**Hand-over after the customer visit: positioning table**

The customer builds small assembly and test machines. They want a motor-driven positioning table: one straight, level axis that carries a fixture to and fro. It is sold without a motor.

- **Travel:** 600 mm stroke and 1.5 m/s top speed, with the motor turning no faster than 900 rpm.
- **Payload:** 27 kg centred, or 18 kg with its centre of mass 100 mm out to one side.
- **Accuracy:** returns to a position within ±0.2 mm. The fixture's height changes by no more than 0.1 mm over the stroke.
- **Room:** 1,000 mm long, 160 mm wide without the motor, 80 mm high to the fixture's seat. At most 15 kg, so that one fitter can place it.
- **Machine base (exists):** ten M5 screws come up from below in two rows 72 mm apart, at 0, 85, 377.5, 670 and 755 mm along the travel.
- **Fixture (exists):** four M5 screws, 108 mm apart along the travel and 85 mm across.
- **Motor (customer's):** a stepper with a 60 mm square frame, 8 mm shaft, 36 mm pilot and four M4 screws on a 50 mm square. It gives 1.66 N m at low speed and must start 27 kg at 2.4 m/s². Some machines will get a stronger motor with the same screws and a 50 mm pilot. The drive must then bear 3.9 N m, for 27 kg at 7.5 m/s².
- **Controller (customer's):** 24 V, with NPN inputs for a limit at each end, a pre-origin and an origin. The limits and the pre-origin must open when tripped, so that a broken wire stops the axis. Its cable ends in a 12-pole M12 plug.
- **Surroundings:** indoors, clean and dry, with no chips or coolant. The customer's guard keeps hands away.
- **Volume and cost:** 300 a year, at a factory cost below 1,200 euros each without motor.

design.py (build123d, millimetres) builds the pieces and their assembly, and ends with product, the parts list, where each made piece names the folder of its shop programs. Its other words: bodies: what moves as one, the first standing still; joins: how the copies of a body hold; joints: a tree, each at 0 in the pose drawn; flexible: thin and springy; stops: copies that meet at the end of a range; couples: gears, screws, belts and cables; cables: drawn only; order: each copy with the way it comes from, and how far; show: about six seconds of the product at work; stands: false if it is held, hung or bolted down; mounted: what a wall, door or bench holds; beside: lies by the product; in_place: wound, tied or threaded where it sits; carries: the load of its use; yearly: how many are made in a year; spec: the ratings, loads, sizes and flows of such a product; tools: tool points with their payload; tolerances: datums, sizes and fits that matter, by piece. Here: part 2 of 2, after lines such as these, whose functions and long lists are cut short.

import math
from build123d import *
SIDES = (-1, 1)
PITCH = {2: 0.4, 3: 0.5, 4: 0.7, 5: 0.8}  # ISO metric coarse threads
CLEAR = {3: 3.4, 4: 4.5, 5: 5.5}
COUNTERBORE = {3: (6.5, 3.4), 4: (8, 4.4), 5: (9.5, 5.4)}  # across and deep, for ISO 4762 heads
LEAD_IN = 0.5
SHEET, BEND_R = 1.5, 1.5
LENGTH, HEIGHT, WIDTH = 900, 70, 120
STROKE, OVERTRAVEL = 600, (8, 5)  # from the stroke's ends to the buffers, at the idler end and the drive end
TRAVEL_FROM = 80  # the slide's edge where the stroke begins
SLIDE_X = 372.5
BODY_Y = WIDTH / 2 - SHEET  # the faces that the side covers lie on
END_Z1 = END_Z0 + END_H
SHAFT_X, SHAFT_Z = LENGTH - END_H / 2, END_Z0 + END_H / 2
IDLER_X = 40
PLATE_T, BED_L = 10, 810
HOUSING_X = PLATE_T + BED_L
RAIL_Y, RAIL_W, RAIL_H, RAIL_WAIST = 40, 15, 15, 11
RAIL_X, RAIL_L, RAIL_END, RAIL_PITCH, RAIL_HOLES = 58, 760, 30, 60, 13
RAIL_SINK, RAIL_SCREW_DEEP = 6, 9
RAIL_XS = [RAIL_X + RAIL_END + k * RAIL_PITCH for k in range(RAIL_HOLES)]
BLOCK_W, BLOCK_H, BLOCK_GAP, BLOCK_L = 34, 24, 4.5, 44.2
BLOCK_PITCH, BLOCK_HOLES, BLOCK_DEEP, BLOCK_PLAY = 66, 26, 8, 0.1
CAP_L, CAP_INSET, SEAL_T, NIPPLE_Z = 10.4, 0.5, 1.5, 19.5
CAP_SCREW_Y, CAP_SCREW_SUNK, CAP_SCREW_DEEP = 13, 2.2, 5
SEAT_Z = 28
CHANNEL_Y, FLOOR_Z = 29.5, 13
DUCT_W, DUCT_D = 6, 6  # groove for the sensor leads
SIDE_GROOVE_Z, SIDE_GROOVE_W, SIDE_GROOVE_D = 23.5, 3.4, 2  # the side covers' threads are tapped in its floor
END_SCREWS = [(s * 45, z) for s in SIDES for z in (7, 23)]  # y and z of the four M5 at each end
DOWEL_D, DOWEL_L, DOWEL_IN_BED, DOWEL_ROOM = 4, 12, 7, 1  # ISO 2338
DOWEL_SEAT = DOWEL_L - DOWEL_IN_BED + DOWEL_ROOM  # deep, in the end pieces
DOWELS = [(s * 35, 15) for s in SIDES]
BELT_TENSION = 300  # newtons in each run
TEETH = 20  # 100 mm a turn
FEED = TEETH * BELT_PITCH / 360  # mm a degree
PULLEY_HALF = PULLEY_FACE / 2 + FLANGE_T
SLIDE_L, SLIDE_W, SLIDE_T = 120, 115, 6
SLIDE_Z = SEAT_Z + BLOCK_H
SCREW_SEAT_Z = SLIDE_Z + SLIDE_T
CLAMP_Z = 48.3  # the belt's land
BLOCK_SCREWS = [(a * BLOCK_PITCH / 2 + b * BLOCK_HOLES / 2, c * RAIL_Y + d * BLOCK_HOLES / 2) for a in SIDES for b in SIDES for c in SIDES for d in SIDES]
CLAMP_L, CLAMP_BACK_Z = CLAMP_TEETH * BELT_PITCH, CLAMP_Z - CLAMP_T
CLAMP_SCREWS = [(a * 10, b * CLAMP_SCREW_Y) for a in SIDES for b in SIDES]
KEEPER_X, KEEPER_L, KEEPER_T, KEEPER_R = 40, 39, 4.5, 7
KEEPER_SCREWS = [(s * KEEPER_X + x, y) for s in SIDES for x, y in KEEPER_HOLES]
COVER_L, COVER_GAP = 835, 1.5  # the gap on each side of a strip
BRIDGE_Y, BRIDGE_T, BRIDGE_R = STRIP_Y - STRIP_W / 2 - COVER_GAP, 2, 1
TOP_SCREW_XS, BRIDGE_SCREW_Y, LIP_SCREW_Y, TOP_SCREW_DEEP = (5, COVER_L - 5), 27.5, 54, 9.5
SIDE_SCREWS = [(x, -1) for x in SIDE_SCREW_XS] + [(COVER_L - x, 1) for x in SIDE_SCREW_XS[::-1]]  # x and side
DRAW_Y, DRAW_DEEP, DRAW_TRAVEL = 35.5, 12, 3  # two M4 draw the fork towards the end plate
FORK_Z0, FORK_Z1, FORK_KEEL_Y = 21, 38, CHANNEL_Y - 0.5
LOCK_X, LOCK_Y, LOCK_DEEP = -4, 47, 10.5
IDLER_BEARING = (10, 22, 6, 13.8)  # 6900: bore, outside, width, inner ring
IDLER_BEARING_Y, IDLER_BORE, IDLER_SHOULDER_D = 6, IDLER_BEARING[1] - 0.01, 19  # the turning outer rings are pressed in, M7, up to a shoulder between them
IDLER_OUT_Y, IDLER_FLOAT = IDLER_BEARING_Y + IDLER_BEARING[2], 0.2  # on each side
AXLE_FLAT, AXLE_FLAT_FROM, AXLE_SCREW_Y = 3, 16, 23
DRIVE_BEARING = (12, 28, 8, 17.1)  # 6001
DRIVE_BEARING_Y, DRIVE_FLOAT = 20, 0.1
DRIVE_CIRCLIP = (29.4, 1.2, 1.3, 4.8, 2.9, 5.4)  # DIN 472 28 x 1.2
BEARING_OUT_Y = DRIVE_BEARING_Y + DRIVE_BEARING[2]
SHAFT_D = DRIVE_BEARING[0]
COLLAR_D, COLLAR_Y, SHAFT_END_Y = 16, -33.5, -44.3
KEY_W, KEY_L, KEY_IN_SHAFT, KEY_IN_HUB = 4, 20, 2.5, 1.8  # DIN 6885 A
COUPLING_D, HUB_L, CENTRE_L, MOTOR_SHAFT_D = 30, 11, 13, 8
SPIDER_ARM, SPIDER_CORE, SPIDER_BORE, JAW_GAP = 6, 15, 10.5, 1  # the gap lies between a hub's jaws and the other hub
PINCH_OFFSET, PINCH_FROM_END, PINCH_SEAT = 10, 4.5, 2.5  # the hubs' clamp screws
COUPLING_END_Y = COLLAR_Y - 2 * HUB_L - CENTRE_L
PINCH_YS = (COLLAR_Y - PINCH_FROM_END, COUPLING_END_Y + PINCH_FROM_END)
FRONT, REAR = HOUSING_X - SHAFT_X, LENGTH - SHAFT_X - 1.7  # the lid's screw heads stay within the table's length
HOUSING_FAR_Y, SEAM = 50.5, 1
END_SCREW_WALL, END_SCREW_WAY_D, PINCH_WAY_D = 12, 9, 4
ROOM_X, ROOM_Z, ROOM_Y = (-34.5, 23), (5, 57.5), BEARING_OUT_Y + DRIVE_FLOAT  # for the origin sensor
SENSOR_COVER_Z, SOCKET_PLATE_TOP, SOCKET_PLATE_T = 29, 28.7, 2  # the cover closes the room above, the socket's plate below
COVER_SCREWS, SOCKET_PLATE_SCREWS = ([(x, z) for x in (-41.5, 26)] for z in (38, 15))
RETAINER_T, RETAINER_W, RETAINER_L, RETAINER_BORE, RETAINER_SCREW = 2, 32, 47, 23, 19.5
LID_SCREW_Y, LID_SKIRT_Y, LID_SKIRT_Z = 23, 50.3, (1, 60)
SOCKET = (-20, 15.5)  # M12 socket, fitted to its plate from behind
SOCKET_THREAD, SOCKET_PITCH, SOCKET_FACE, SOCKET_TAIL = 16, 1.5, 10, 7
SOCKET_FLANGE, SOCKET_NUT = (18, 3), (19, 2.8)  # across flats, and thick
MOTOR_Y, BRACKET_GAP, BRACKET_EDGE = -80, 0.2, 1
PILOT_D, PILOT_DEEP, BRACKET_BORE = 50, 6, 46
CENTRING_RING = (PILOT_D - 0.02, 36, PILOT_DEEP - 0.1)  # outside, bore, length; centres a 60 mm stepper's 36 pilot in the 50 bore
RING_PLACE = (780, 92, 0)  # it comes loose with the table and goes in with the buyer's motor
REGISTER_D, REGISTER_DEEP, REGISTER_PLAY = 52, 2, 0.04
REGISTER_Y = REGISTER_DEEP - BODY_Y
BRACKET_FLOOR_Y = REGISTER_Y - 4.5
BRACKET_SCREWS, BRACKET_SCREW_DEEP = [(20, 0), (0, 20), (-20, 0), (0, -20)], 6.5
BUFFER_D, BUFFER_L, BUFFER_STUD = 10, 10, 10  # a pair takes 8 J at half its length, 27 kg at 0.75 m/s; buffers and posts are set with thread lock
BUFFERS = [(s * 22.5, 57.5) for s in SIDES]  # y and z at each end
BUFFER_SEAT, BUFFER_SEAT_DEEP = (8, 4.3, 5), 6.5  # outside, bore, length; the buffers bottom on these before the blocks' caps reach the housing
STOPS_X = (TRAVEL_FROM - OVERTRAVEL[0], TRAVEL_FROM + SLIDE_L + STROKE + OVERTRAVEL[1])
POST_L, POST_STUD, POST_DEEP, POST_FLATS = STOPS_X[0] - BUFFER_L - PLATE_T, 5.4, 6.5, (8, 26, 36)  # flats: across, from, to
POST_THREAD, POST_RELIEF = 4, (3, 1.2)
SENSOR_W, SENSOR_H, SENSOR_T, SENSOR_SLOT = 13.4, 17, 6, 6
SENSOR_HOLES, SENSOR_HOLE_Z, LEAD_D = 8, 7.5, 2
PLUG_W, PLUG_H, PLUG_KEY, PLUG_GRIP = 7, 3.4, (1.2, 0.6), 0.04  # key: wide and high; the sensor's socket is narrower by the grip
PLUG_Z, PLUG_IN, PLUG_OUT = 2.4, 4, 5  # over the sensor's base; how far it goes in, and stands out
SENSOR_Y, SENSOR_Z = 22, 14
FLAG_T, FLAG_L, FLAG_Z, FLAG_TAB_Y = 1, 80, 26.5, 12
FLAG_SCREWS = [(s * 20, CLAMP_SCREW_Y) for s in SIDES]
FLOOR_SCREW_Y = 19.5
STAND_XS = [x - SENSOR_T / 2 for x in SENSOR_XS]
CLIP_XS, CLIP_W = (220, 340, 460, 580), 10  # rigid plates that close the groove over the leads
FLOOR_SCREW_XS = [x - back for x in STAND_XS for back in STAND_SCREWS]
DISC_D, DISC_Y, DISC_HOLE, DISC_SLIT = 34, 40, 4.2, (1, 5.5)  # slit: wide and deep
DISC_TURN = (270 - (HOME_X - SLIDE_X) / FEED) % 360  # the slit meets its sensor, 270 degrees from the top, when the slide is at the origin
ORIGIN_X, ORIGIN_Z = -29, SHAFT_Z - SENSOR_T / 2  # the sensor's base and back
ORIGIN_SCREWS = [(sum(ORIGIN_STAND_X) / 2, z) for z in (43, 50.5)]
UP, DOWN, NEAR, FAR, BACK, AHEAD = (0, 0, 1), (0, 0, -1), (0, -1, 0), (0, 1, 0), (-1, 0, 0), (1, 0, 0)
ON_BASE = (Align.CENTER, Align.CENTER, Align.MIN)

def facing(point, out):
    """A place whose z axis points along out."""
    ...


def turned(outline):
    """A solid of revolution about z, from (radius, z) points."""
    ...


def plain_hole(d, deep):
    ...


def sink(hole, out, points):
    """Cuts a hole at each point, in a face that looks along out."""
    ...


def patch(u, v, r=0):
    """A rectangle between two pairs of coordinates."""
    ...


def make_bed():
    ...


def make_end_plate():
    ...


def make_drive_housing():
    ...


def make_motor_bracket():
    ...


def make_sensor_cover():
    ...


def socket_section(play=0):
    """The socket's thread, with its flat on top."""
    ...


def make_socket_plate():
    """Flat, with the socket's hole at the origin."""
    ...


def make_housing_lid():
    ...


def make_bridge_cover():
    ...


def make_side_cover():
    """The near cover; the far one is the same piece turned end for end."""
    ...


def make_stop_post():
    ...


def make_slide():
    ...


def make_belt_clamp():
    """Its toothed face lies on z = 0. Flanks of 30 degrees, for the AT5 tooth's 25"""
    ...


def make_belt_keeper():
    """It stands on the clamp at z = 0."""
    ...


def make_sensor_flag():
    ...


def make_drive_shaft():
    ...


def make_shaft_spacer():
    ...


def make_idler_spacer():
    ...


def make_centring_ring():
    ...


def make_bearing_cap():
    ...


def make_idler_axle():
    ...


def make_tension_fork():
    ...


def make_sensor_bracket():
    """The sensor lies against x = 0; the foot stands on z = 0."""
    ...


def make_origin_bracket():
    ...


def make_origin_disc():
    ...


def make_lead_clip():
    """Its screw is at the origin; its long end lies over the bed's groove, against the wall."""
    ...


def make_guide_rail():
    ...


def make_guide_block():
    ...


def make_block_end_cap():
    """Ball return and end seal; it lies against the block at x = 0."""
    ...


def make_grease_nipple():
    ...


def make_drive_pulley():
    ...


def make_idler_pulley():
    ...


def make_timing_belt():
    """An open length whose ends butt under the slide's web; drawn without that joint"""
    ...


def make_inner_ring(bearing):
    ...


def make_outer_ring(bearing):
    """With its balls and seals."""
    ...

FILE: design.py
def make_circlip(circlip):
    groove, thick, _, lug, back, gap = circlip
    outer, eye = groove / 2, 2
    reach, across = outer - lug + eye, gap / 2 + eye
    turn = math.asin(across / reach)
    with BuildPart() as ring:
        with BuildSketch() as flat:
            Circle(outer + back)
            with Locations((0, -0.2 * back)):
                Circle(outer - 0.8 * back, mode=Mode.SUBTRACT)
            with Locations(Rot(0, 0, math.degrees(turn)) * Pos(-gap / 4, -outer)):
                Rectangle(2 * eye + gap / 2, 2 * lug)
            mirror(about=Plane.YZ)
            Circle(outer, mode=Mode.INTERSECT)
            Rectangle(gap, 2 * outer, align=(Align.CENTER, Align.MAX), mode=Mode.SUBTRACT)
            fillet(flat.vertices(), 0.2 * back)
            with Locations(*[(s * across, -reach * math.cos(turn)) for s in SIDES]):
                Circle(eye / 2, mode=Mode.SUBTRACT)
        extrude(amount=thick)
    return ring.part


def make_parallel_key():
    with BuildPart() as key:
        with BuildSketch():
            SlotOverall(KEY_L, KEY_W)
        extrude(amount=KEY_W)
        chamfer(key.edges().group_by(Axis.Z)[0] + key.edges().group_by(Axis.Z)[-1], 0.2)
    return key.part


def make_coupling_hub(bore, side):
    """Its outer end lies on z = 0 and its slit along +x; the clamp screw's head lies on that side of the slit."""
    with BuildPart() as hub:
        Cylinder(COUPLING_D / 2, HUB_L, align=ON_BASE)
        chamfer(hub.edges().group_by(Axis.Z)[0], LEAD_IN)
        with BuildSketch(Plane.XY.offset(HUB_L)):  # two jaws; those of the other hub come between them
            Circle(COUPLING_D / 2)
            Circle(SPIDER_CORE / 2, mode=Mode.SUBTRACT)
            with Locations(*[(s * (COUPLING_D - SPIDER_ARM) / 2, s * (COUPLING_D - SPIDER_ARM) / 2) for s in SIDES]):
                Rectangle(COUPLING_D, COUPLING_D, mode=Mode.SUBTRACT)
        extrude(amount=CENTRE_L - JAW_GAP)
        Hole(bore / 2)
        with Locations((COUPLING_D / 4, 0, 0)):
            Box(COUPLING_D / 2, 1, HUB_L + CENTRE_L, align=ON_BASE, mode=Mode.SUBTRACT)
        for d, deep in ((7.2, COUPLING_D / 2 - PINCH_SEAT), (CLEAR[4], COUPLING_D / 2), (4, COUPLING_D)):
            sink(plain_hole(d, deep), (0, side, 0), [(PINCH_OFFSET, side * COUPLING_D / 2, PINCH_FROM_END)])
    return hub.part


def make_coupling_spider():
    """Its four arms lie between the hubs' jaws."""
    with BuildPart() as spider:
        with BuildSketch():
            Circle(SPIDER_CORE / 2)
            Rectangle(COUPLING_D - 1, SPIDER_ARM)
            Rectangle(SPIDER_ARM, COUPLING_D - 1)
            Circle(SPIDER_BORE / 2, mode=Mode.SUBTRACT)
        extrude(amount=CENTRE_L)
    return spider.part


def make_stop_buffer():
    with BuildPart() as buffer:
        Cylinder(BUFFER_D / 2, BUFFER_L, align=ON_BASE)
        fillet(buffer.edges().group_by(Axis.Z)[-1], 1)
        Cylinder(2, BUFFER_STUD, align=(Align.CENTER, Align.CENTER, Align.MAX))
    return buffer.part


def make_buffer_seat():
    outside, bore, length = BUFFER_SEAT
    with BuildPart() as seat:
        Cylinder(outside / 2, length, align=ON_BASE)
        Hole(bore / 2)
        chamfer(seat.edges().filter_by(GeomType.CIRCLE), 0.15)
    return seat.part


def make_sensor_plug(wide=PLUG_W):
    """Drawn where it sits in its sensor; the lead leaves along +x."""
    with BuildPart() as plug:
        with BuildSketch(Plane.YZ.offset(SENSOR_T - PLUG_IN)):
            with Locations((0, PLUG_Z)):
                Rectangle(wide, PLUG_H)
            with Locations((0, PLUG_Z + PLUG_H / 2)):
                Rectangle(*PLUG_KEY, align=(Align.CENTER, Align.MIN))
        extrude(amount=PLUG_IN + PLUG_OUT)
    return plug.part


def make_photo_sensor():
    """Its back lies on x = 0, its base on z = 0; its plug comes from +x."""
    with BuildPart() as sensor:
        with BuildSketch(Plane.YZ) as face:
            patch((-SENSOR_W / 2, SENSOR_W / 2), (0, SENSOR_H))
            with Locations((0, SENSOR_H)):
                Rectangle(SENSOR_SLOT, 2 * SENSOR_SLOT, mode=Mode.SUBTRACT)
            chamfer(face.vertices().group_by(Axis.Y)[-1], 0.5)
            with Locations(*[(s * SENSOR_HOLES / 2, SENSOR_HOLE_Z) for s in SIDES]):
                Circle(1.6, mode=Mode.SUBTRACT)
        extrude(amount=SENSOR_T)
        add(make_sensor_plug(PLUG_W - PLUG_GRIP), mode=Mode.SUBTRACT)
    return sensor.part


def make_socket_shell():
    """Its flange bears on z = 0."""
    with BuildPart() as shell:
        with BuildSketch():
            add(socket_section())
        extrude(amount=SOCKET_FACE)
        chamfer(shell.edges().group_by(Axis.Z)[-1], 0.4)
        with BuildSketch():
            RegularPolygon(SOCKET_FLANGE[0] / 2, 6, major_radius=False)
        extrude(amount=-SOCKET_FLANGE[1])
        Hole(6)  # M12 x 1, for the cable plug
    return shell.part


def socket_contacts():
    return [*PolarLocations(3.15, 9, start_angle=110), *PolarLocations(1.2, 3, start_angle=90)]


def make_socket_insert():
    """A-coded, with twelve contacts; the four leads are potted in its tail."""
    with BuildPart() as insert:
        with Locations((0, 0, -SOCKET_TAIL)):
            Cylinder(6, SOCKET_TAIL + SOCKET_FACE - 9, align=ON_BASE)
            Cylinder(4.2, SOCKET_TAIL + SOCKET_FACE - 0.5, align=ON_BASE)
        with Locations((0, 4.2, SOCKET_FACE)):
            Box(0.9, 0.7, 18, mode=Mode.SUBTRACT)
        with BuildSketch(Plane.XY.offset(SOCKET_FACE)):
            with Locations(*socket_contacts()):
                Circle(0.4)
        extrude(amount=-7, mode=Mode.SUBTRACT)
    return insert.part


# Standard parts

def shank(size, length):
    tip = 0.12 * size
    return [(0, -length), (size / 2 - tip, -length), (size / 2, tip - length), (size / 2, 0)]


def make_cap_screw(size, length):
    """ISO 4762."""
    head, key = {2: (3.8, 1.5), 3: (5.5, 2.5), 4: (7, 3), 5: (8.5, 4)}[size]
    with BuildPart() as screw:
        add(turned([*shank(size, length), (head / 2, 0), (head / 2, 0.9 * size), (0.45 * head, size), (0, size)]))
        with BuildSketch(Plane.XY.offset(size)):
            RegularPolygon(key / 2, 6, major_radius=False)
        extrude(amount=-0.55 * size, mode=Mode.SUBTRACT)
    return screw.part


def domed_screw(size, length, head, rim, crown, height):
    with BuildPart() as screw:
        with BuildSketch(Plane.XZ):
            with BuildLine():
                Polyline((crown / 2, height), (0, height), *shank(size, length), (head / 2, 0), (head / 2, rim))
                RadiusArc((head / 2, rim), (crown / 2, height), -0.6 * head)
            make_face()
        revolve(axis=Axis.Z)
    return screw.part


def make_button_screw(size, length):
    """ISO 7380."""
    key = {3: 2, 4: 2.5}[size]
    with BuildPart() as screw:
        add(domed_screw(size, length, 1.9 * size, 0.08 * size, 1.25 * key, 0.55 * size))
        with BuildSketch(Plane.XY.offset(0.55 * size)):
            RegularPolygon(key / 2, 6, major_radius=False)
        extrude(amount=-0.35 * size, mode=Mode.SUBTRACT)
    return screw.part


def make_pan_screw():
    """ISO 7045 M3 x 10."""
    with BuildPart() as screw:
        add(domed_screw(3, 10, 5.6, 1.1, 3.2, 2.4))
        with BuildSketch(Plane.XY.offset(2.4)):
            Rectangle(2.9, 0.7)
            Rectangle(0.7, 2.9)
        extrude(amount=-1.4, mode=Mode.SUBTRACT)
    return screw.part


def make_nut(size, across, height):
    corner = across / 2 / math.cos(math.radians(30))
    edge = (corner - across / 2) * 0.8
    with BuildPart() as nut:
        with BuildSketch():
            RegularPolygon(across / 2, 6, major_radius=False)
        extrude(amount=height)
        add(turned([(size / 2, 0), (across / 2 - 0.05, 0), (corner + 0.05, edge), (corner + 0.05, height - edge), (across / 2 - 0.05, height), (size / 2, height)]), mode=Mode.INTERSECT)
    return nut.part


def make_washer():
    """ISO 7089 M5."""
    return turned([(2.65, 0), (5, 0), (5, 1), (2.65, 1)])


def make_dowel():
    r = DOWEL_D / 2
    return turned([(0, 0), (r - 0.4, 0), (r, 0.4), (r, DOWEL_L - 0.4), (r - 0.4, DOWEL_L), (0, DOWEL_L)])


# Places

def on_axis(x, y, out=FAR):
    """On the drive shaft's or the idler's axis, with the piece's own x upward."""
    return Plane((x, y, SHAFT_Z), x_dir=UP, z_dir=out).location


def in_housing(x, y, z, out):
    return facing((SHAFT_X + x, y, z), out)


BLOCKS = [(SLIDE_X + a * BLOCK_PITCH / 2, b * RAIL_Y, a) for b in SIDES for a in SIDES]  # x, y and the way to its outer end
SENSOR_PLACES = [*[Pos(x, SENSOR_Y, SENSOR_Z) for x in STAND_XS], Plane((SHAFT_X + ORIGIN_X, DISC_Y, ORIGIN_Z), x_dir=UP, z_dir=AHEAD).location]
SOCKET_PLACE = Plane((SHAFT_X + SOCKET[0], HOUSING_FAR_Y, SOCKET[1]), x_dir=BACK, z_dir=FAR).location
RANGE = [STOPS_X[0] + SLIDE_L / 2 - SLIDE_X, STOPS_X[1] - SLIDE_L / 2 - SLIDE_X]

if __name__ == "__main__":
    m2x12, m3x8, m3x10, m5x12, m5x20 = (make_cap_screw(*size) for size in ((2, 12), (3, 8), (3, 10), (5, 12), (5, 20)))
    m4x10, m4x12, m4x16 = (make_cap_screw(4, length) for length in (10, 12, 16))
    cover_screw, pan_screw = make_button_screw(3, 10), make_pan_screw()
    rail, block, end_cap, nipple, dowel, washer = make_guide_rail(), make_guide_block(), make_block_end_cap(), make_grease_nipple(), make_dowel(), make_washer()
    side_cover, keeper, spacer, idler_spacer = make_side_cover(), make_belt_keeper(), make_shaft_spacer(), make_idler_spacer()
    post, buffer, buffer_seat = make_stop_post(), make_stop_buffer(), make_buffer_seat()
    sensor, plug, sensor_bracket, clip, m3_nut = make_photo_sensor(), make_sensor_plug(), make_sensor_bracket(), make_lead_clip(), make_nut(3, 5.5, 2.4)
    drive_inner, drive_outer, idler_inner, idler_outer = make_inner_ring(DRIVE_BEARING), make_outer_ring(DRIVE_BEARING), make_inner_ring(IDLER_BEARING), make_outer_ring(IDLER_BEARING)
    assembly = Compound(children=[
        Pos(PLATE_T, 0, 0) * make_bed(),  # Bed-1
        Pos(0, 0, 0) * make_end_plate(),  # End plate-1
        Pos(SHAFT_X, 0, 0) * make_drive_housing(),  # Drive housing-1
        Pos(SHAFT_X, 0, SHAFT_Z) * make_motor_bracket(),  # Motor bracket-1
        Pos(*RING_PLACE) * make_centring_ring(),  # Motor centring ring-1
        Pos(SHAFT_X, 0, 0) * make_sensor_cover(),  # Sensor cover-1
        SOCKET_PLACE * Pos(0, 0, SOCKET_PLATE_T) * Rot(0, 180, 0) * make_socket_plate(),  # Socket plate-1
        Pos(SHAFT_X, 0, 0) * make_housing_lid(),  # Housing lid-1
        Pos(0, 0, END_Z1) * make_bridge_cover(),  # Bridge cover-1
        Pos(0, 0, 0) * side_cover,  # Side cover-1
        Pos(COVER_L, 0, 0) * Rot(0, 0, 180) * side_cover,  # Side cover-2
        *[Pos(RAIL_X, s * RAIL_Y, SEAT_Z) * rail for s in SIDES],  # Guide rail
        *[Pos(x, y, SEAT_Z) * block for x, y, _ in BLOCKS],  # Guide block
        *[Pos(x + s * BLOCK_L / 2, y, SEAT_Z) * Rot(0, 0, 90 - 90 * s) * end_cap for x, y, _ in BLOCKS for s in SIDES],  # Block end cap
        *[facing((x + a * (BLOCK_L / 2 + CAP_L - CAP_SCREW_SUNK), y + b * CAP_SCREW_Y, SEAT_Z + NIPPLE_Z), (a, 0, 0)) * m2x12 for x, y, _ in BLOCKS for a in SIDES for b in SIDES],  # End cap screw
        *[facing((x + s * (BLOCK_L / 2 + CAP_L), y, SEAT_Z + NIPPLE_Z), (s, 0, 0)) * nipple for x, y, s in BLOCKS],  # Grease nipple
        Pos(SLIDE_X, 0, 0) * make_slide(),  # Slide-1
        Pos(SLIDE_X, 0, CLAMP_Z) * make_belt_clamp(),  # Belt clamp-1
        *[Pos(SLIDE_X + s * KEEPER_X, 0, CLAMP_Z) * keeper for s in SIDES],  # Belt keeper
        Pos(SLIDE_X, 0, 0) * make_sensor_flag(),  # Sensor flag-1
        Pos(IDLER_X, 0, SHAFT_Z) * make_timing_belt(),  # Timing belt-1
        on_axis(SHAFT_X, 0) * make_drive_shaft(),  # Drive shaft-1
        on_axis(SHAFT_X, 0) * make_drive_pulley(),  # Drive pulley-1
        on_axis(IDLER_X, 0) * Rot(0, 0, 180 / TEETH) * make_idler_pulley(),  # Idler pulley-1
        Pos(SHAFT_X, 0, SHAFT_Z + SHAFT_D / 2 - KEY_IN_SHAFT) * Rot(0, 0, 90) * make_parallel_key(),  # Parallel key-1
        *[on_axis(SHAFT_X, s * PULLEY_HALF, (0, s, 0)) * spacer for s in SIDES],  # Shaft spacer
        *[on_axis(SHAFT_X, s * DRIVE_BEARING_Y, (0, s, 0)) * drive_inner for s in SIDES],  # Drive bearing inner ring
        *[on_axis(SHAFT_X, s * DRIVE_BEARING_Y, (0, s, 0)) * drive_outer for s in SIDES],  # Drive bearing outer ring
        on_axis(SHAFT_X, DRIVE_BEARING_Y, NEAR) * make_circlip(DRIVE_CIRCLIP),  # Drive circlip-1
        on_axis(SHAFT_X, ROOM_Y) * make_bearing_cap(),  # Bearing cap-1
        on_axis(SHAFT_X, BEARING_OUT_Y) * make_nut(SHAFT_D, 18, 6),  # Shaft nut, thread lock-1
        on_axis(SHAFT_X, DISC_Y - FLAG_T / 2) * Rot(0, 0, DISC_TURN) * make_origin_disc(),  # Origin disc-1
        on_axis(SHAFT_X, DISC_Y + FLAG_T / 2) * make_button_screw(4, 8),  # Disc screw, thread lock-1
        on_axis(SHAFT_X, COLLAR_Y, NEAR) * make_coupling_hub(SHAFT_D, -1),  # Coupling shaft hub-1
        on_axis(SHAFT_X, COLLAR_Y - HUB_L, NEAR) * make_coupling_spider(),  # Coupling spider-1
        on_axis(SHAFT_X, COUPLING_END_Y) * make_coupling_hub(MOTOR_SHAFT_D, 1),  # Coupling motor hub-1
        *[in_housing(PINCH_SEAT, y, SHAFT_Z + PINCH_OFFSET, AHEAD) * m4x10 for y in PINCH_YS],  # Coupling screw
        Pos(IDLER_X, 0, 0) * make_tension_fork(),  # Tension fork-1
        on_axis(IDLER_X, 0) * make_idler_axle(),  # Idler axle-1
        *[on_axis(IDLER_X, s * IDLER_BEARING_Y, (0, s, 0)) * idler_inner for s in SIDES],  # Idler bearing inner ring
        *[on_axis(IDLER_X, s * IDLER_BEARING_Y, (0, s, 0)) * idler_outer for s in SIDES],  # Idler bearing outer ring
        *[on_axis(IDLER_X, s * IDLER_OUT_Y, (0, s, 0)) * idler_spacer for s in SIDES],  # Idler spacer
        *[Plane((PLATE_T, y, z), x_dir=FAR, z_dir=AHEAD).location * post for y, z in BUFFERS],  # Stop post
        *[facing((HOUSING_X, y, z), BACK) * buffer_seat for y, z in BUFFERS],  # Buffer seat
        *[facing((x + s * BUFFER_L, y, z), (-s, 0, 0)) * buffer for x, s in zip(STOPS_X, SIDES) for y, z in BUFFERS],  # Stop buffer
        *[place * sensor for place in SENSOR_PLACES],  # Photo sensor
        *[place * plug for place in SENSOR_PLACES],  # Sensor plug
        *[Pos(x, SENSOR_Y, FLOOR_Z) * sensor_bracket for x in STAND_XS],  # Sensor bracket
        Pos(SHAFT_X, 0, 0) * make_origin_bracket(),  # Origin bracket-1
        *[Pos(x, FLOOR_SCREW_Y, FLOOR_Z) * clip for x in CLIP_XS],  # Lead clip
        SOCKET_PLACE * make_socket_shell(),  # Sensor socket shell-1
        SOCKET_PLACE * make_socket_insert(),  # Sensor socket insert-1
        SOCKET_PLACE * Pos(0, 0, SOCKET_PLATE_T) * make_nut(SOCKET_THREAD, *SOCKET_NUT),  # Sensor socket nut-1
        *[facing((x, y, z), out) * dowel for x, out in ((PLATE_T + DOWEL_IN_BED, BACK), (HOUSING_X - DOWEL_IN_BED, AHEAD)) for y, z in DOWELS],  # Dowel
        *[Pos(x, s * RAIL_Y, SEAT_Z + RAIL_H - RAIL_SINK) * m4x16 for s in SIDES for x in RAIL_XS],  # Rail screw
        *[Pos(SLIDE_X + x, y, SCREW_SEAT_Z) * m4x12 for x, y in BLOCK_SCREWS],  # Block screw
        *[Pos(SLIDE_X + x, y, SCREW_SEAT_Z) * m4x16 for x, y in CLAMP_SCREWS],  # Clamp screw
        *[Pos(SLIDE_X + x, y, CLAMP_Z + KEEPER_T) * m3x10 for x, y in KEEPER_SCREWS],  # Keeper screw
        *[facing((SLIDE_X + x, y, CLAMP_BACK_Z - FLAG_T), DOWN) * m3x8 for x, y in FLAG_SCREWS],  # Flag screw
        *[facing((COUNTERBORE[5][1], y, z), BACK) * m5x12 for y, z in END_SCREWS],  # End plate screw
        *[facing((HOUSING_X + END_SCREW_WALL, y, z), AHEAD) * m5x20 for y, z in END_SCREWS],  # Housing screw
        *[facing((COUNTERBORE[4][1], s * DRAW_Y, SHAFT_Z), BACK) * m4x16 for s in SIDES],  # Tension screw
        *[Pos(IDLER_X + LOCK_X, s * LOCK_Y, FORK_Z1) * washer for s in SIDES],  # Lock washer
        *[Pos(IDLER_X + LOCK_X, s * LOCK_Y, FORK_Z1 + 1) * m5x20 for s in SIDES],  # Lock screw
        *[facing((IDLER_X, s * AXLE_SCREW_Y, FORK_Z0), DOWN) * m4x16 for s in SIDES],  # Axle screw
        *[in_housing(x, BRACKET_FLOOR_Y, SHAFT_Z + z, NEAR) * m3x10 for x, z in BRACKET_SCREWS],  # Bracket screw
        *[in_housing(0, ROOM_Y + RETAINER_T, SHAFT_Z + s * RETAINER_SCREW, FAR) * m3x8 for s in SIDES],  # Bearing cap screw
        *[in_housing(x, BODY_Y - COUNTERBORE[3][1], z, FAR) * m3x10 for x, z in COVER_SCREWS],  # Sensor cover screw
        *[in_housing(x, HOUSING_FAR_Y + SOCKET_PLATE_T, z, FAR) * m3x8 for x, z in SOCKET_PLATE_SCREWS],  # Socket plate screw
        *[place * facing((SENSOR_T, s * SENSOR_HOLES / 2, SENSOR_HOLE_Z), AHEAD) * m3x10 for place in SENSOR_PLACES for s in SIDES],  # Sensor screw
        *[place * facing((-SHEET, s * SENSOR_HOLES / 2, SENSOR_HOLE_Z), BACK) * m3_nut for place in SENSOR_PLACES for s in SIDES],  # Sensor nut
        *[Pos(x, FLOOR_SCREW_Y, FLOOR_Z + SHEET) * m3x8 for x in (*FLOOR_SCREW_XS, *CLIP_XS)],  # Floor screw
        *[in_housing(x, ROOM_Y + SHEET, z, FAR) * m3x8 for x, z in ORIGIN_SCREWS],  # Origin bracket screw
        *[Pos(x, s * LIP_SCREW_Y, END_Z1 + SHEET) * cover_screw for s in SIDES for x in TOP_SCREW_XS],  # Lip screw
        *[Pos(x, s * BRIDGE_SCREW_Y, END_Z1 + BRIDGE_T) * cover_screw for x in TOP_SCREW_XS for s in SIDES],  # Bridge screw
        *[in_housing(REAR, s * LID_SCREW_Y, SHAFT_Z, AHEAD) * cover_screw for s in SIDES],  # Lid screw
        *[facing((x, s * WIDTH / 2, SIDE_GROOVE_Z), (0, s, 0)) * pan_screw for x, s in SIDE_SCREWS],  # Side screw
    ])


def copies(name, *numbers):
    """copies("Pin", 3) names the first three; with two numbers, those from the first to the second."""
    first, last = numbers if len(numbers) == 2 else (1, numbers[0])
    return [f"{name}-{k}" for k in range(first, last + 1)]


def put(names, way=None, travel=30):
    step = {"put": [names] if isinstance(names, str) else names}
    return {**step, "from": list(way), "travel": travel} if way else step


def made(folder, material, finish, **more):
    return {"folder": folder, "material": material, "finish": finish, **more}


def thread(male, d, pitch, start, end):
    return {"male": male, "d": d, "pitch": pitch, "from": list(start), "to": list(end)}


def pinch_thread(side):
    return thread(False, 4, PITCH[4], (PINCH_OFFSET, -side * 0.5, PINCH_FROM_END), (PINCH_OFFSET, -side * 10, PINCH_FROM_END))


def socket_tail(k):
    """Where a lead leaves the socket."""
    u, v = ((1.5, -1.5), (-1.5, -1.5), (1.5, 1.5), (-1.5, 1.5))[k]
    return [SHAFT_X + SOCKET[0] + u, HOUSING_FAR_Y - SOCKET_TAIL, SOCKET[1] + v]


def bed_lead(k):
    """From a sensor's plug down into the bed's groove, through the housing's front wall, to the socket."""
    x, middle, end = STAND_XS[k] + SENSOR_T + PLUG_OUT, CHANNEL_Y - DUCT_W / 2, socket_tail(k)
    y, z = middle + (-1.2, 1.2, 0)[k], FLOOR_Z - DUCT_D + (1.4, 1.4, 3.6)[k]
    return [([x, SENSOR_Y, SENSOR_Z + PLUG_Z], AHEAD), ([x + 13, middle - 0.5, FLOOR_Z + 1.5], (0.9, 0.2, -0.35)), ([x + 28, y, z], AHEAD),
            ([HOUSING_X + 10, y, z], AHEAD), ([end[0] - 5, y + 5, (z + end[2]) / 2], (0.7, 0.7, 0.2)), (end, FAR)]


def origin_lead():
    """From the origin sensor's plug over a loop and down the room's corner, behind the bracket and away from the disc."""
    x, z, corner_x, corner_y, loop = SHAFT_X + ORIGIN_X + PLUG_Z, ORIGIN_Z + SENSOR_T + PLUG_OUT, SHAFT_X + ROOM_X[0] + LEAD_D, ROOM_Y + 1.4, 3 * LEAD_D
    return [([x, DISC_Y, z], UP), ([(x + corner_x) / 2, (DISC_Y + corner_y) / 2, z + loop], (-0.5, -0.87, 0)), ([corner_x, corner_y, z], DOWN),
            ([corner_x, corner_y, ORIGIN_Z - 2], DOWN), ([corner_x + 4.5, corner_y + 3.5, SOCKET[1] + 3.5], (0.65, 0.6, -0.45)), (socket_tail(3), FAR)]


ALLOY, SHEET_ALLOY, ANODISED, PLATED = "aluminium 6061-T6", "aluminium 5052-H32", "satin anodised aluminium", "zinc steel"
GUIDE = "profile rail ball guide size 15, rail 760 long with two blocks 34 x 24 x 66, 11.6 kN each"
COUPLING = "clamping jaw coupling without backlash 30 x 35, spider 98 Shore A, bores 8 and 12, M4 clamp screws, 12.5 N m"  # 3.2 times what the stronger motor gives
SOCKET_NAME = "circular connector M12 A, 12 pins, rear-mounted panel socket with M16 x 1.5 thread and flat, potted leads, 30 V, 1.5 A"
PULLEY = "timing pulley AT5, 20 teeth, 25 mm belt, two flanges, no hub"
BLACK_SCREWS = {"Block screw": "ISO4762 M4x12", "Clamp screw": "ISO4762 M4x16", "Housing screw": "ISO4762 M5x20", "Lock screw": "ISO4762 M5x20", "Axle screw": "ISO4762 M4x16",
                "Bracket screw": "ISO4762 M3x10", "Bearing cap screw": "ISO4762 M3x8", "Disc screw, thread lock": "ISO7380 M4x8", "Coupling screw": "ISO4762 M4x10"}
BRIGHT_SCREWS = {"Rail screw": "ISO4762 M4x16", "Flag screw": "ISO4762 M3x8", "End plate screw": "ISO4762 M5x12", "Tension screw": "ISO4762 M4x16", "Lock washer": "ISO7089 M5",
                 "Sensor cover screw": "ISO4762 M3x10", "Sensor screw": "ISO4762 M3x10", "Sensor nut": "ISO4032 M3", "Floor screw": "ISO4762 M3x8", "Origin bracket screw": "ISO4762 M3x8",
                 "Lip screw": "ISO7380 M3x10", "Bridge screw": "ISO7380 M3x10", "Lid screw": "ISO7380 M3x10", "Side screw": "ISO7045 M3x10", "Keeper screw": "ISO4762 M3x10",
                 "Shaft nut, thread lock": "ISO4035 M12x1", "End cap screw": "ISO4762 M2x12", "Socket plate screw": "ISO4762 M3x8"}
COUPLING_PARTS = ["Coupling shaft hub-1", "Coupling spider-1", "Coupling motor hub-1", *copies("Coupling screw", 2)]

product = {
    "name": "Belt-driven positioning table, single linear axis, 600 mm stroke",
    "yearly": 300,
    "pieces": {
        "Bed": made("bed", ALLOY, ANODISED),
        "End plate": made("end_plate", ALLOY, ANODISED),
        "Drive housing": made("drive_housing", ALLOY, ANODISED),
        "Motor bracket": made("motor_bracket", ALLOY, ANODISED),
        "Motor centring ring": made("centring_ring", ALLOY, "aluminium"),
        "Sensor cover": made("sensor_cover", ALLOY, ANODISED),
        "Socket plate": made("socket_plate", "steel DC01", PLATED),
        "Housing lid": made("housing_lid", SHEET_ALLOY, ANODISED),
        "Bridge cover": made("bridge_cover", ALLOY, ANODISED),
        "Side cover": made("side_cover", SHEET_ALLOY, ANODISED),
        "Slide": made("slide", ALLOY, ANODISED),
        "Belt clamp": made("belt_clamp", ALLOY, ANODISED),
        "Belt keeper": made("belt_keeper", ALLOY, ANODISED),
        "Sensor flag": made("sensor_flag", "steel DC01", PLATED),
        "Drive shaft": made("drive_shaft", "steel C45", "bright steel"),
        "Shaft spacer": made("shaft_spacer", "free-cutting steel 11SMnPb30", "blackened steel"),
        "Bearing cap": made("bearing_cap", "steel DC01", PLATED),
        "Origin disc": made("origin_disc", "steel DC01", PLATED),
        "Tension fork": made("tension_fork", "steel C45", "blackened steel"),
        "Idler axle": made("idler_axle", "steel C45", "bright steel"),
        "Idler spacer": made("idler_spacer", "free-cutting steel 11SMnPb30", "blackened steel"),
        "Stop post": made("stop_post", "free-cutting steel 11SMnPb30", "blackened steel", threads=[thread(True, POST_THREAD, PITCH[POST_THREAD], (0, 0, -POST_STUD), (0, 0, -POST_RELIEF[1]))]),
        "Sensor bracket": made("sensor_bracket", "steel DC01", PLATED),
        "Origin bracket": made("origin_bracket", "steel DC01", PLATED),
        "Lead clip": made("lead_clip", "steel DC01", PLATED),
        "Guide rail": {"bought": GUIDE, "material": "bearing steel", "finish": "ground steel", "grams": 1117},
        "Guide block": {"bought": GUIDE, "material": "bearing steel", "finish": "ground steel", "grams": 164,
                        "threads": [thread(False, 4, PITCH[4], (a * BLOCK_HOLES / 2, b * BLOCK_HOLES / 2, BLOCK_H), (a * BLOCK_HOLES / 2, b * BLOCK_HOLES / 2, BLOCK_H - BLOCK_DEEP))
                                    for a in SIDES for b in SIDES]
                        + [thread(False, 2, PITCH[2], (a * BLOCK_L / 2, b * CAP_SCREW_Y, NIPPLE_Z), (a * (BLOCK_L / 2 - CAP_SCREW_DEEP), b * CAP_SCREW_Y, NIPPLE_Z)) for a in SIDES for b in SIDES]},
        "Block end cap": {"bought": GUIDE, "material": "acetal (POM)", "finish": "#34467d plastic", "grams": 8, "threads": [thread(False, 4, PITCH[4], (CAP_L, 0, NIPPLE_Z), (CAP_L - 5, 0, NIPPLE_Z))]},
        "Grease nipple": {"bought": "grease nipple M4, straight", "material": "brass", "finish": "brass", "grams": 1, "threads": [thread(True, 4, PITCH[4], (0, 0, 0), (0, 0, -4))]},
        "Timing belt": {"bought": "timing belt AT5, 5 mm pitch, 25 wide, polyurethane with steel cords, 1755 long", "material": "TPU", "finish": "black rubber", "grams": 145, "flexible": True},
        "Drive pulley": {"bought": f"{PULLEY}, bore 12 H7 with keyway 4", "material": "aluminium", "finish": "aluminium", "grams": 46},
        "Idler pulley": {"bought": f"{PULLEY}, idler with two shouldered seats 22 M7", "material": "aluminium", "finish": "aluminium", "grams": 28},
        "Dowel": {"bought": "ISO2338 4x12", "finish": "bright steel"},
        "Drive bearing inner ring": {"bought": "BEARING 6001"},
        "Drive bearing outer ring": {"bought": "BEARING 6001"},
        "Idler bearing inner ring": {"bought": "BEARING 6900"},
        "Idler bearing outer ring": {"bought": "BEARING 6900"},
        "Drive circlip": {"bought": "bore circlip DIN 472 28 x 1.2, groove 29.4 x 1.3", "material": "spring steel", "finish": "blackened spring steel", "grams": 1.8},
        "Parallel key": {"bought": "parallel key DIN6885 A 4 x 4 x 20, steel C45", "material": "steel C45", "finish": "bright steel", "grams": 2.4},
        "Coupling shaft hub": {"bought": COUPLING, "material": "aluminium", "finish": "black anodised aluminium", "grams": 22, "threads": [pinch_thread(-1)]},
        "Coupling motor hub": {"bought": COUPLING, "material": "aluminium", "finish": "black anodised aluminium", "grams": 23, "threads": [pinch_thread(1)]},
        "Coupling spider": {"bought": COUPLING, "material": "TPU", "finish": "black rubber", "grams": 4},
        "Stop buffer": {"bought": "urethane buffer 10 x 10, 90 Shore A, on a steel plate with stud M4 x 10", "material": "TPU", "finish": "black rubber", "grams": 3,  # one piece with its stud
                        "threads": [thread(True, 4, PITCH[4], (0, 0, 0), (0, 0, -BUFFER_STUD))]},
        "Buffer seat": {"bought": "aluminium round spacer M4 x 5, plain, outside 8", "material": "aluminium", "finish": "plain aluminium", "grams": 0.48},
        "Photo sensor": {"bought": "slot photo sensor (limit and home switch), 6 mm slot, 24 V 15 mA, NPN output, with keyed 3-pole socket", "material": "PBT-GF30", "finish": "black plastic", "grams": 3},
        "Sensor plug": {"bought": "keyed 3-pole crimp plug, 1.5 mm pitch, friction lock, 50 V, 1 A", "material": "PA66", "finish": "white plastic", "grams": 0.3},
        "Sensor socket shell": {"bought": SOCKET_NAME, "material": "brass, nickel plated", "finish": "nickel", "grams": 12,
                                "threads": [thread(True, SOCKET_THREAD, SOCKET_PITCH, (0, 0, 0), (0, 0, SOCKET_FACE))]},
        "Sensor socket nut": {"bought": "lock nut M16 x 1.5 for a panel socket, 19 across flats", "material": "brass, nickel plated", "finish": "nickel", "grams": 3,
                              "threads": [thread(False, SOCKET_THREAD, SOCKET_PITCH, (0, 0, 0), (0, 0, SOCKET_NUT[1]))]},
        "Sensor socket insert": {"bought": SOCKET_NAME, "material": "PA66", "finish": "black plastic", "grams": 3},
        **{name: {"bought": standard, "finish": "blackened steel"} for name, standard in BLACK_SCREWS.items()},
        **{name: {"bought": standard, "finish": PLATED} for name, standard in BRIGHT_SCREWS.items()},
    },

    "bodies": {
        "frame": ["Bed-1"],  # the tension fork and the sensor brackets slide in slots when they are set, and are then locked; they stand with the frame
        "slide": ["Slide-1", *copies("Guide block", 4), *copies("Block end cap", 8), *copies("End cap screw", 16), *copies("Grease nipple", 4), "Belt clamp-1", *copies("Belt keeper", 2),
                  "Sensor flag-1", *copies("Block screw", 16), *copies("Clamp screw", 4), *copies("Keeper screw", 8), *copies("Flag screw", 2)],
        "drive shaft": ["Drive shaft-1", "Drive pulley-1", "Parallel key-1", *copies("Shaft spacer", 2), *copies("Drive bearing inner ring", 2),
                        "Shaft nut, thread lock-1", "Origin disc-1", "Disc screw, thread lock-1", *COUPLING_PARTS],
        "idler": ["Idler pulley-1", *copies("Idler bearing outer ring", 2)],
    },
    "joins": [
        *[[f"Dowel-{k}", "Bed-1", "press"] for k in range(1, 5)],
        *[[f"Idler bearing outer ring-{k}", "Idler pulley-1", "press"] for k in (1, 2)],
        *[[f"Sensor plug-{k}", f"Photo sensor-{k}", "press"] for k in range(1, 5)],
        ["Drive circlip-1", "Drive housing-1", "snap"],  # it is closed with pliers and springs into its groove
        ["Drive bearing inner ring-1", "Drive shaft-1", "press"],
        ["Coupling shaft hub-1", "Drive shaft-1", "clamp"],
    ],
    "joints": [
        {"name": "drive", "type": "hinge", "on": "frame", "moves": "drive shaft", "at": [SHAFT_X, 0, SHAFT_Z], "axis": list(FAR), "range": [end / FEED for end in RANGE]},
        {"name": "travel", "type": "slide", "on": "frame", "moves": "slide", "at": [SLIDE_X, 0, SLIDE_Z], "axis": list(AHEAD), "range": RANGE},
        {"name": "idler", "type": "hinge", "on": "frame", "moves": "idler", "at": [IDLER_X, 0, SHAFT_Z], "axis": list(FAR)},
    ],
    "stops": [{"joint": "travel", "at": RANGE[k // 2], "between": ["Slide-1", buffer]} for k, buffer in enumerate(copies("Stop buffer", 4))],
    "couples": [
        {"follows": "travel", "drive": "drive", "ratio": FEED, "between": ["Belt clamp-1", "Drive pulley-1"], "belt": "Timing belt-1"},
        {"follows": "idler", "drive": "drive", "ratio": 1, "between": ["Idler pulley-1", "Drive pulley-1"], "belt": "Timing belt-1"},
    ],
    # The table is sold without a motor; stepper, driver, controller, emergency stop and the guard over the two open slots are the buyer's.
    # One supply rail: 24 V DC from the buyer's controller, which has its fuse, 4 x 15 mA, through the 12-pin socket (1.5 A a contact). Each lead carries 24 V, 0 V and one NPN output:
    #, idler-end limit, opens when tripped: contacts 1 to 3, to the controller's minus limit input
    #, pre-origin, opens when tripped: contacts 4 to 6, to its pre-origin input
    #, drive-end limit, opens when tripped: contacts 7 to 9, to its plus limit input
    #, origin, conducts at the disc's slit: contacts 10 to 12, to its origin input
    # The socket and its four leads are one harness, made on the bench; each lead ends in a keyed plug at its sensor. A lead is drawn as one strand
    "cables": [{"d": LEAD_D, "finish": "black rubber", "through": [["frame", point, list(way)] for point, way in lead]} for lead in (*map(bed_lead, range(3)), origin_lead())],
    "order": [
        put("Bed-1"),
        put(copies("Dowel", 2), BACK), put(copies("Dowel", 3, 4), AHEAD),
        put(copies("Guide rail", 2), UP), put(copies("Rail screw", 26), UP),
        put("Drive housing-1", AHEAD), put(copies("Housing screw", 4), AHEAD, 95),
        {"group": "shaft", "steps": [put("Drive shaft-1"), put(["Drive bearing inner ring-1", "Drive bearing outer ring-1"], FAR, 80), put("Shaft spacer-1", FAR, 80), put("Parallel key-1", UP)]},
        put("Drive circlip-1", FAR, 40), put("Drive pulley-1", UP, 60), put("@shaft", NEAR, 110),
        put("Shaft spacer-2", FAR, 40), put(["Drive bearing inner ring-2", "Drive bearing outer ring-2"], FAR, 40),
        put("Bearing cap-1", FAR), put(copies("Bearing cap screw", 2), FAR, 35), put("Shaft nut, thread lock-1", FAR),
        put("Motor bracket-1", NEAR), put(copies("Bracket screw", 4), NEAR, 35),
        {"group": "origin sensor", "steps": [put("Origin bracket-1"), put("Photo sensor-4", UP), put(copies("Sensor screw", 7, 8), UP), put(copies("Sensor nut", 7, 8), DOWN)]},
        put("@origin sensor", FAR), put(copies("Origin bracket screw", 2), FAR, 35),
        {"put": ["Origin disc-1"], "path": [[5.5, 0, 0], [0, 25, 0]]}, put("Disc screw, thread lock-1", FAR),
        {"group": "socket", "steps": [put("Socket plate-1"), put(["Sensor socket shell-1", "Sensor socket insert-1"], NEAR), put("Sensor socket nut-1", FAR)]},
        put("@socket", FAR), put(copies("Socket plate screw", 2), FAR),  # the three long leads go ahead of it, plugs first, through the housing's wall into the bed's groove
        {"put": ["Sensor plug-4"], "path": [[0, 0, 2 * PLUG_IN], [0, 25, 0]]},
        *[step for k in (1, 2, 3) for step in (
            {"group": f"sensor {k}", "steps": [put(f"Sensor bracket-{k}"), put(f"Photo sensor-{k}", AHEAD), put(copies("Sensor screw", 2 * k - 1, 2 * k), AHEAD),
                                               put(copies("Sensor nut", 2 * k - 1, 2 * k), BACK)]},
            put(f"@sensor {k}", UP, 60))],
        put(copies("Lead clip", 4), UP, 50), put(copies("Floor screw", 10), UP, 50),
        {"put": copies("Sensor plug", 3), "path": [[2 * PLUG_IN, 0, 0], [0, 0, 60]]},
        # The blocks come with their caps screwed on, and the coupling with its screws in
        *[step for k in (2, 1, 4, 3) for step in (
            {"group": f"block {k}", "steps": [put(f"Guide block-{k}"), put(f"Block end cap-{2 * k - 1}", BACK), put(f"Block end cap-{2 * k}", AHEAD),
                                              put(copies("End cap screw", 4 * k - 3, 4 * k - 2), BACK), put(copies("End cap screw", 4 * k - 1, 4 * k), AHEAD)]},
            put(f"@block {k}", BACK, 460))],
        put(["Grease nipple-1", "Grease nipple-3"], BACK, 10), put(["Grease nipple-2", "Grease nipple-4"], AHEAD, 10),
        {"group": "tensioner", "steps": [
            put("Idler pulley-1"), put(["Idler bearing inner ring-1", "Idler bearing outer ring-1"], NEAR), put(["Idler bearing inner ring-2", "Idler bearing outer ring-2"], FAR),
            put("Idler axle-1", FAR, 50), put("Idler spacer-1", NEAR), put("Idler spacer-2", FAR), put("Tension fork-1", DOWN), put(copies("Axle screw", 2), DOWN)]},
        put("@tensioner", UP, 40), put(copies("Lock washer", 2), UP), put(copies("Lock screw", 2), UP),
        {"group": "end plate", "steps": [put("End plate-1"), put(copies("Stop post", 2), AHEAD, 10), put(copies("Stop buffer", 2), AHEAD, 15)]},
        put("@end plate", BACK, 80), put(copies("End plate screw", 4), BACK), put(copies("Tension screw", 2), BACK),
        *[step for k in (1, 2) for step in ({"group": f"buffer {k}", "steps": [put(f"Stop buffer-{k + 2}"), put(f"Buffer seat-{k}", AHEAD, 15)]}, put(f"@buffer {k}", BACK, 15))],
        {"group": "slide", "steps": [put("Slide-1"), put("Belt clamp-1", DOWN), put(copies("Clamp screw", 4), UP), put("Sensor flag-1", DOWN), put(copies("Flag screw", 2), DOWN)]},
        put("@slide", UP, 50), put(copies("Block screw", 16), UP),
        {"put": ["Timing belt-1"], "in_place": "threaded"},  # round both pulleys, and its ends are laid in the clamp's open grooves
        put(copies("Belt keeper", 2), UP), put(copies("Keeper screw", 8), UP),  # the tension and lock screws are tightened after these
        put("Sensor cover-1", FAR), put(copies("Sensor cover screw", 2), FAR),
        {"group": "coupling", "steps": [put(COUPLING_PARTS[:3]), put(copies("Coupling screw", 2), AHEAD)]}, put("@coupling", NEAR, 55),
        put("Housing lid-1", AHEAD, 90), put(copies("Lid screw", 2), AHEAD),
        put("Side cover-1", UP, 60), put("Side cover-2", UP, 60), put(copies("Side screw", 3), NEAR), put(copies("Side screw", 4, 6), FAR), put(copies("Lip screw", 4), UP),
        put("Bridge cover-1", UP), put(copies("Bridge screw", 4), UP),
        put("Motor centring ring-1", UP),
    ],
    "show": [{"move": {"drive": (x + SLIDE_L / 2 - SLIDE_X) / FEED}, "seconds": seconds} for x, seconds in (
        (TRAVEL_FROM + STROKE, 1.2), (TRAVEL_FROM, 1.6), (TRAVEL_FROM + STROKE / 4, 0.7), (TRAVEL_FROM + STROKE / 2, 0.7), (TRAVEL_FROM + 3 * STROKE / 4, 0.7), (SLIDE_X - SLIDE_L / 2, 1.1))],
    "tolerances": {
        "Drive housing": {"general": "ISO 2768-mK", "datums": [[FRONT, RAIL_Y, SHAFT_Z], [FRONT + DOWEL_SEAT / 2, *DOWELS[0]]],
                          "features": [{"at": [0, s * (DRIVE_BEARING_Y + BEARING_OUT_Y) / 2, SHAFT_Z], "d": DRIVE_BEARING[1], "size": "H7", "ra": 0.8} for s in SIDES]},
        "Motor bracket": {"general": "ISO 2768-mK", "datums": [[0, REGISTER_Y, BRACKET_BORE / 2], [0, REGISTER_Y - REGISTER_DEEP / 2, (REGISTER_D - REGISTER_PLAY) / 2]],
                          "features": [{"at": [0, MOTOR_Y + PILOT_DEEP / 2, 0], "d": PILOT_D, "size": "H7", "position": 0.05}]},
        "Motor centring ring": {"general": "ISO 2768-mK", "datums": [[(CENTRING_RING[0] + CENTRING_RING[1]) / 4, 0, 0], [CENTRING_RING[0] / 2, 0, CENTRING_RING[2] / 2]],
                                "features": [{"at": [0, 0, CENTRING_RING[2] / 2], "d": CENTRING_RING[1], "size": "H7", "position": 0.03}]},
    },
    "tools": [{"on": "Slide-1", "at": [SLIDE_X, 0, HEIGHT], "payload_kg": 27}],
    "carries": [{"on": ["Slide-1"], "newtons": 265}],
    "stands": False,
    "mounted": ["Bed-1"],
    "beside": ["Motor centring ring-1"],
    "spec": {"size": [LENGTH, 140, HEIGHT], "grams": 13000, "volts": 24, "rpm": 900,
             "work": [{"drive": "drive", "by": "motor", "out": "travel", "travel": STROKE, "newtons": 70, "rated": 1660}],  # the buyer's 60 mm stepper at low speed: 27 kg at 2.4 m/s2
             "loads": [{"joint": "drive", "newton_metres": 3.9},  # what the drive must bear: 27 kg at 7.5 m/s2
                       {"on": "Slide-1", "newtons": 177, "way": list(DOWN), "at": [SLIDE_X, -100, HEIGHT]},  # 18 kg at 100 mm overhang
                       {"on": "Idler axle-1", "newtons": 2 * BELT_TENSION, "way": list(AHEAD)}]},
}
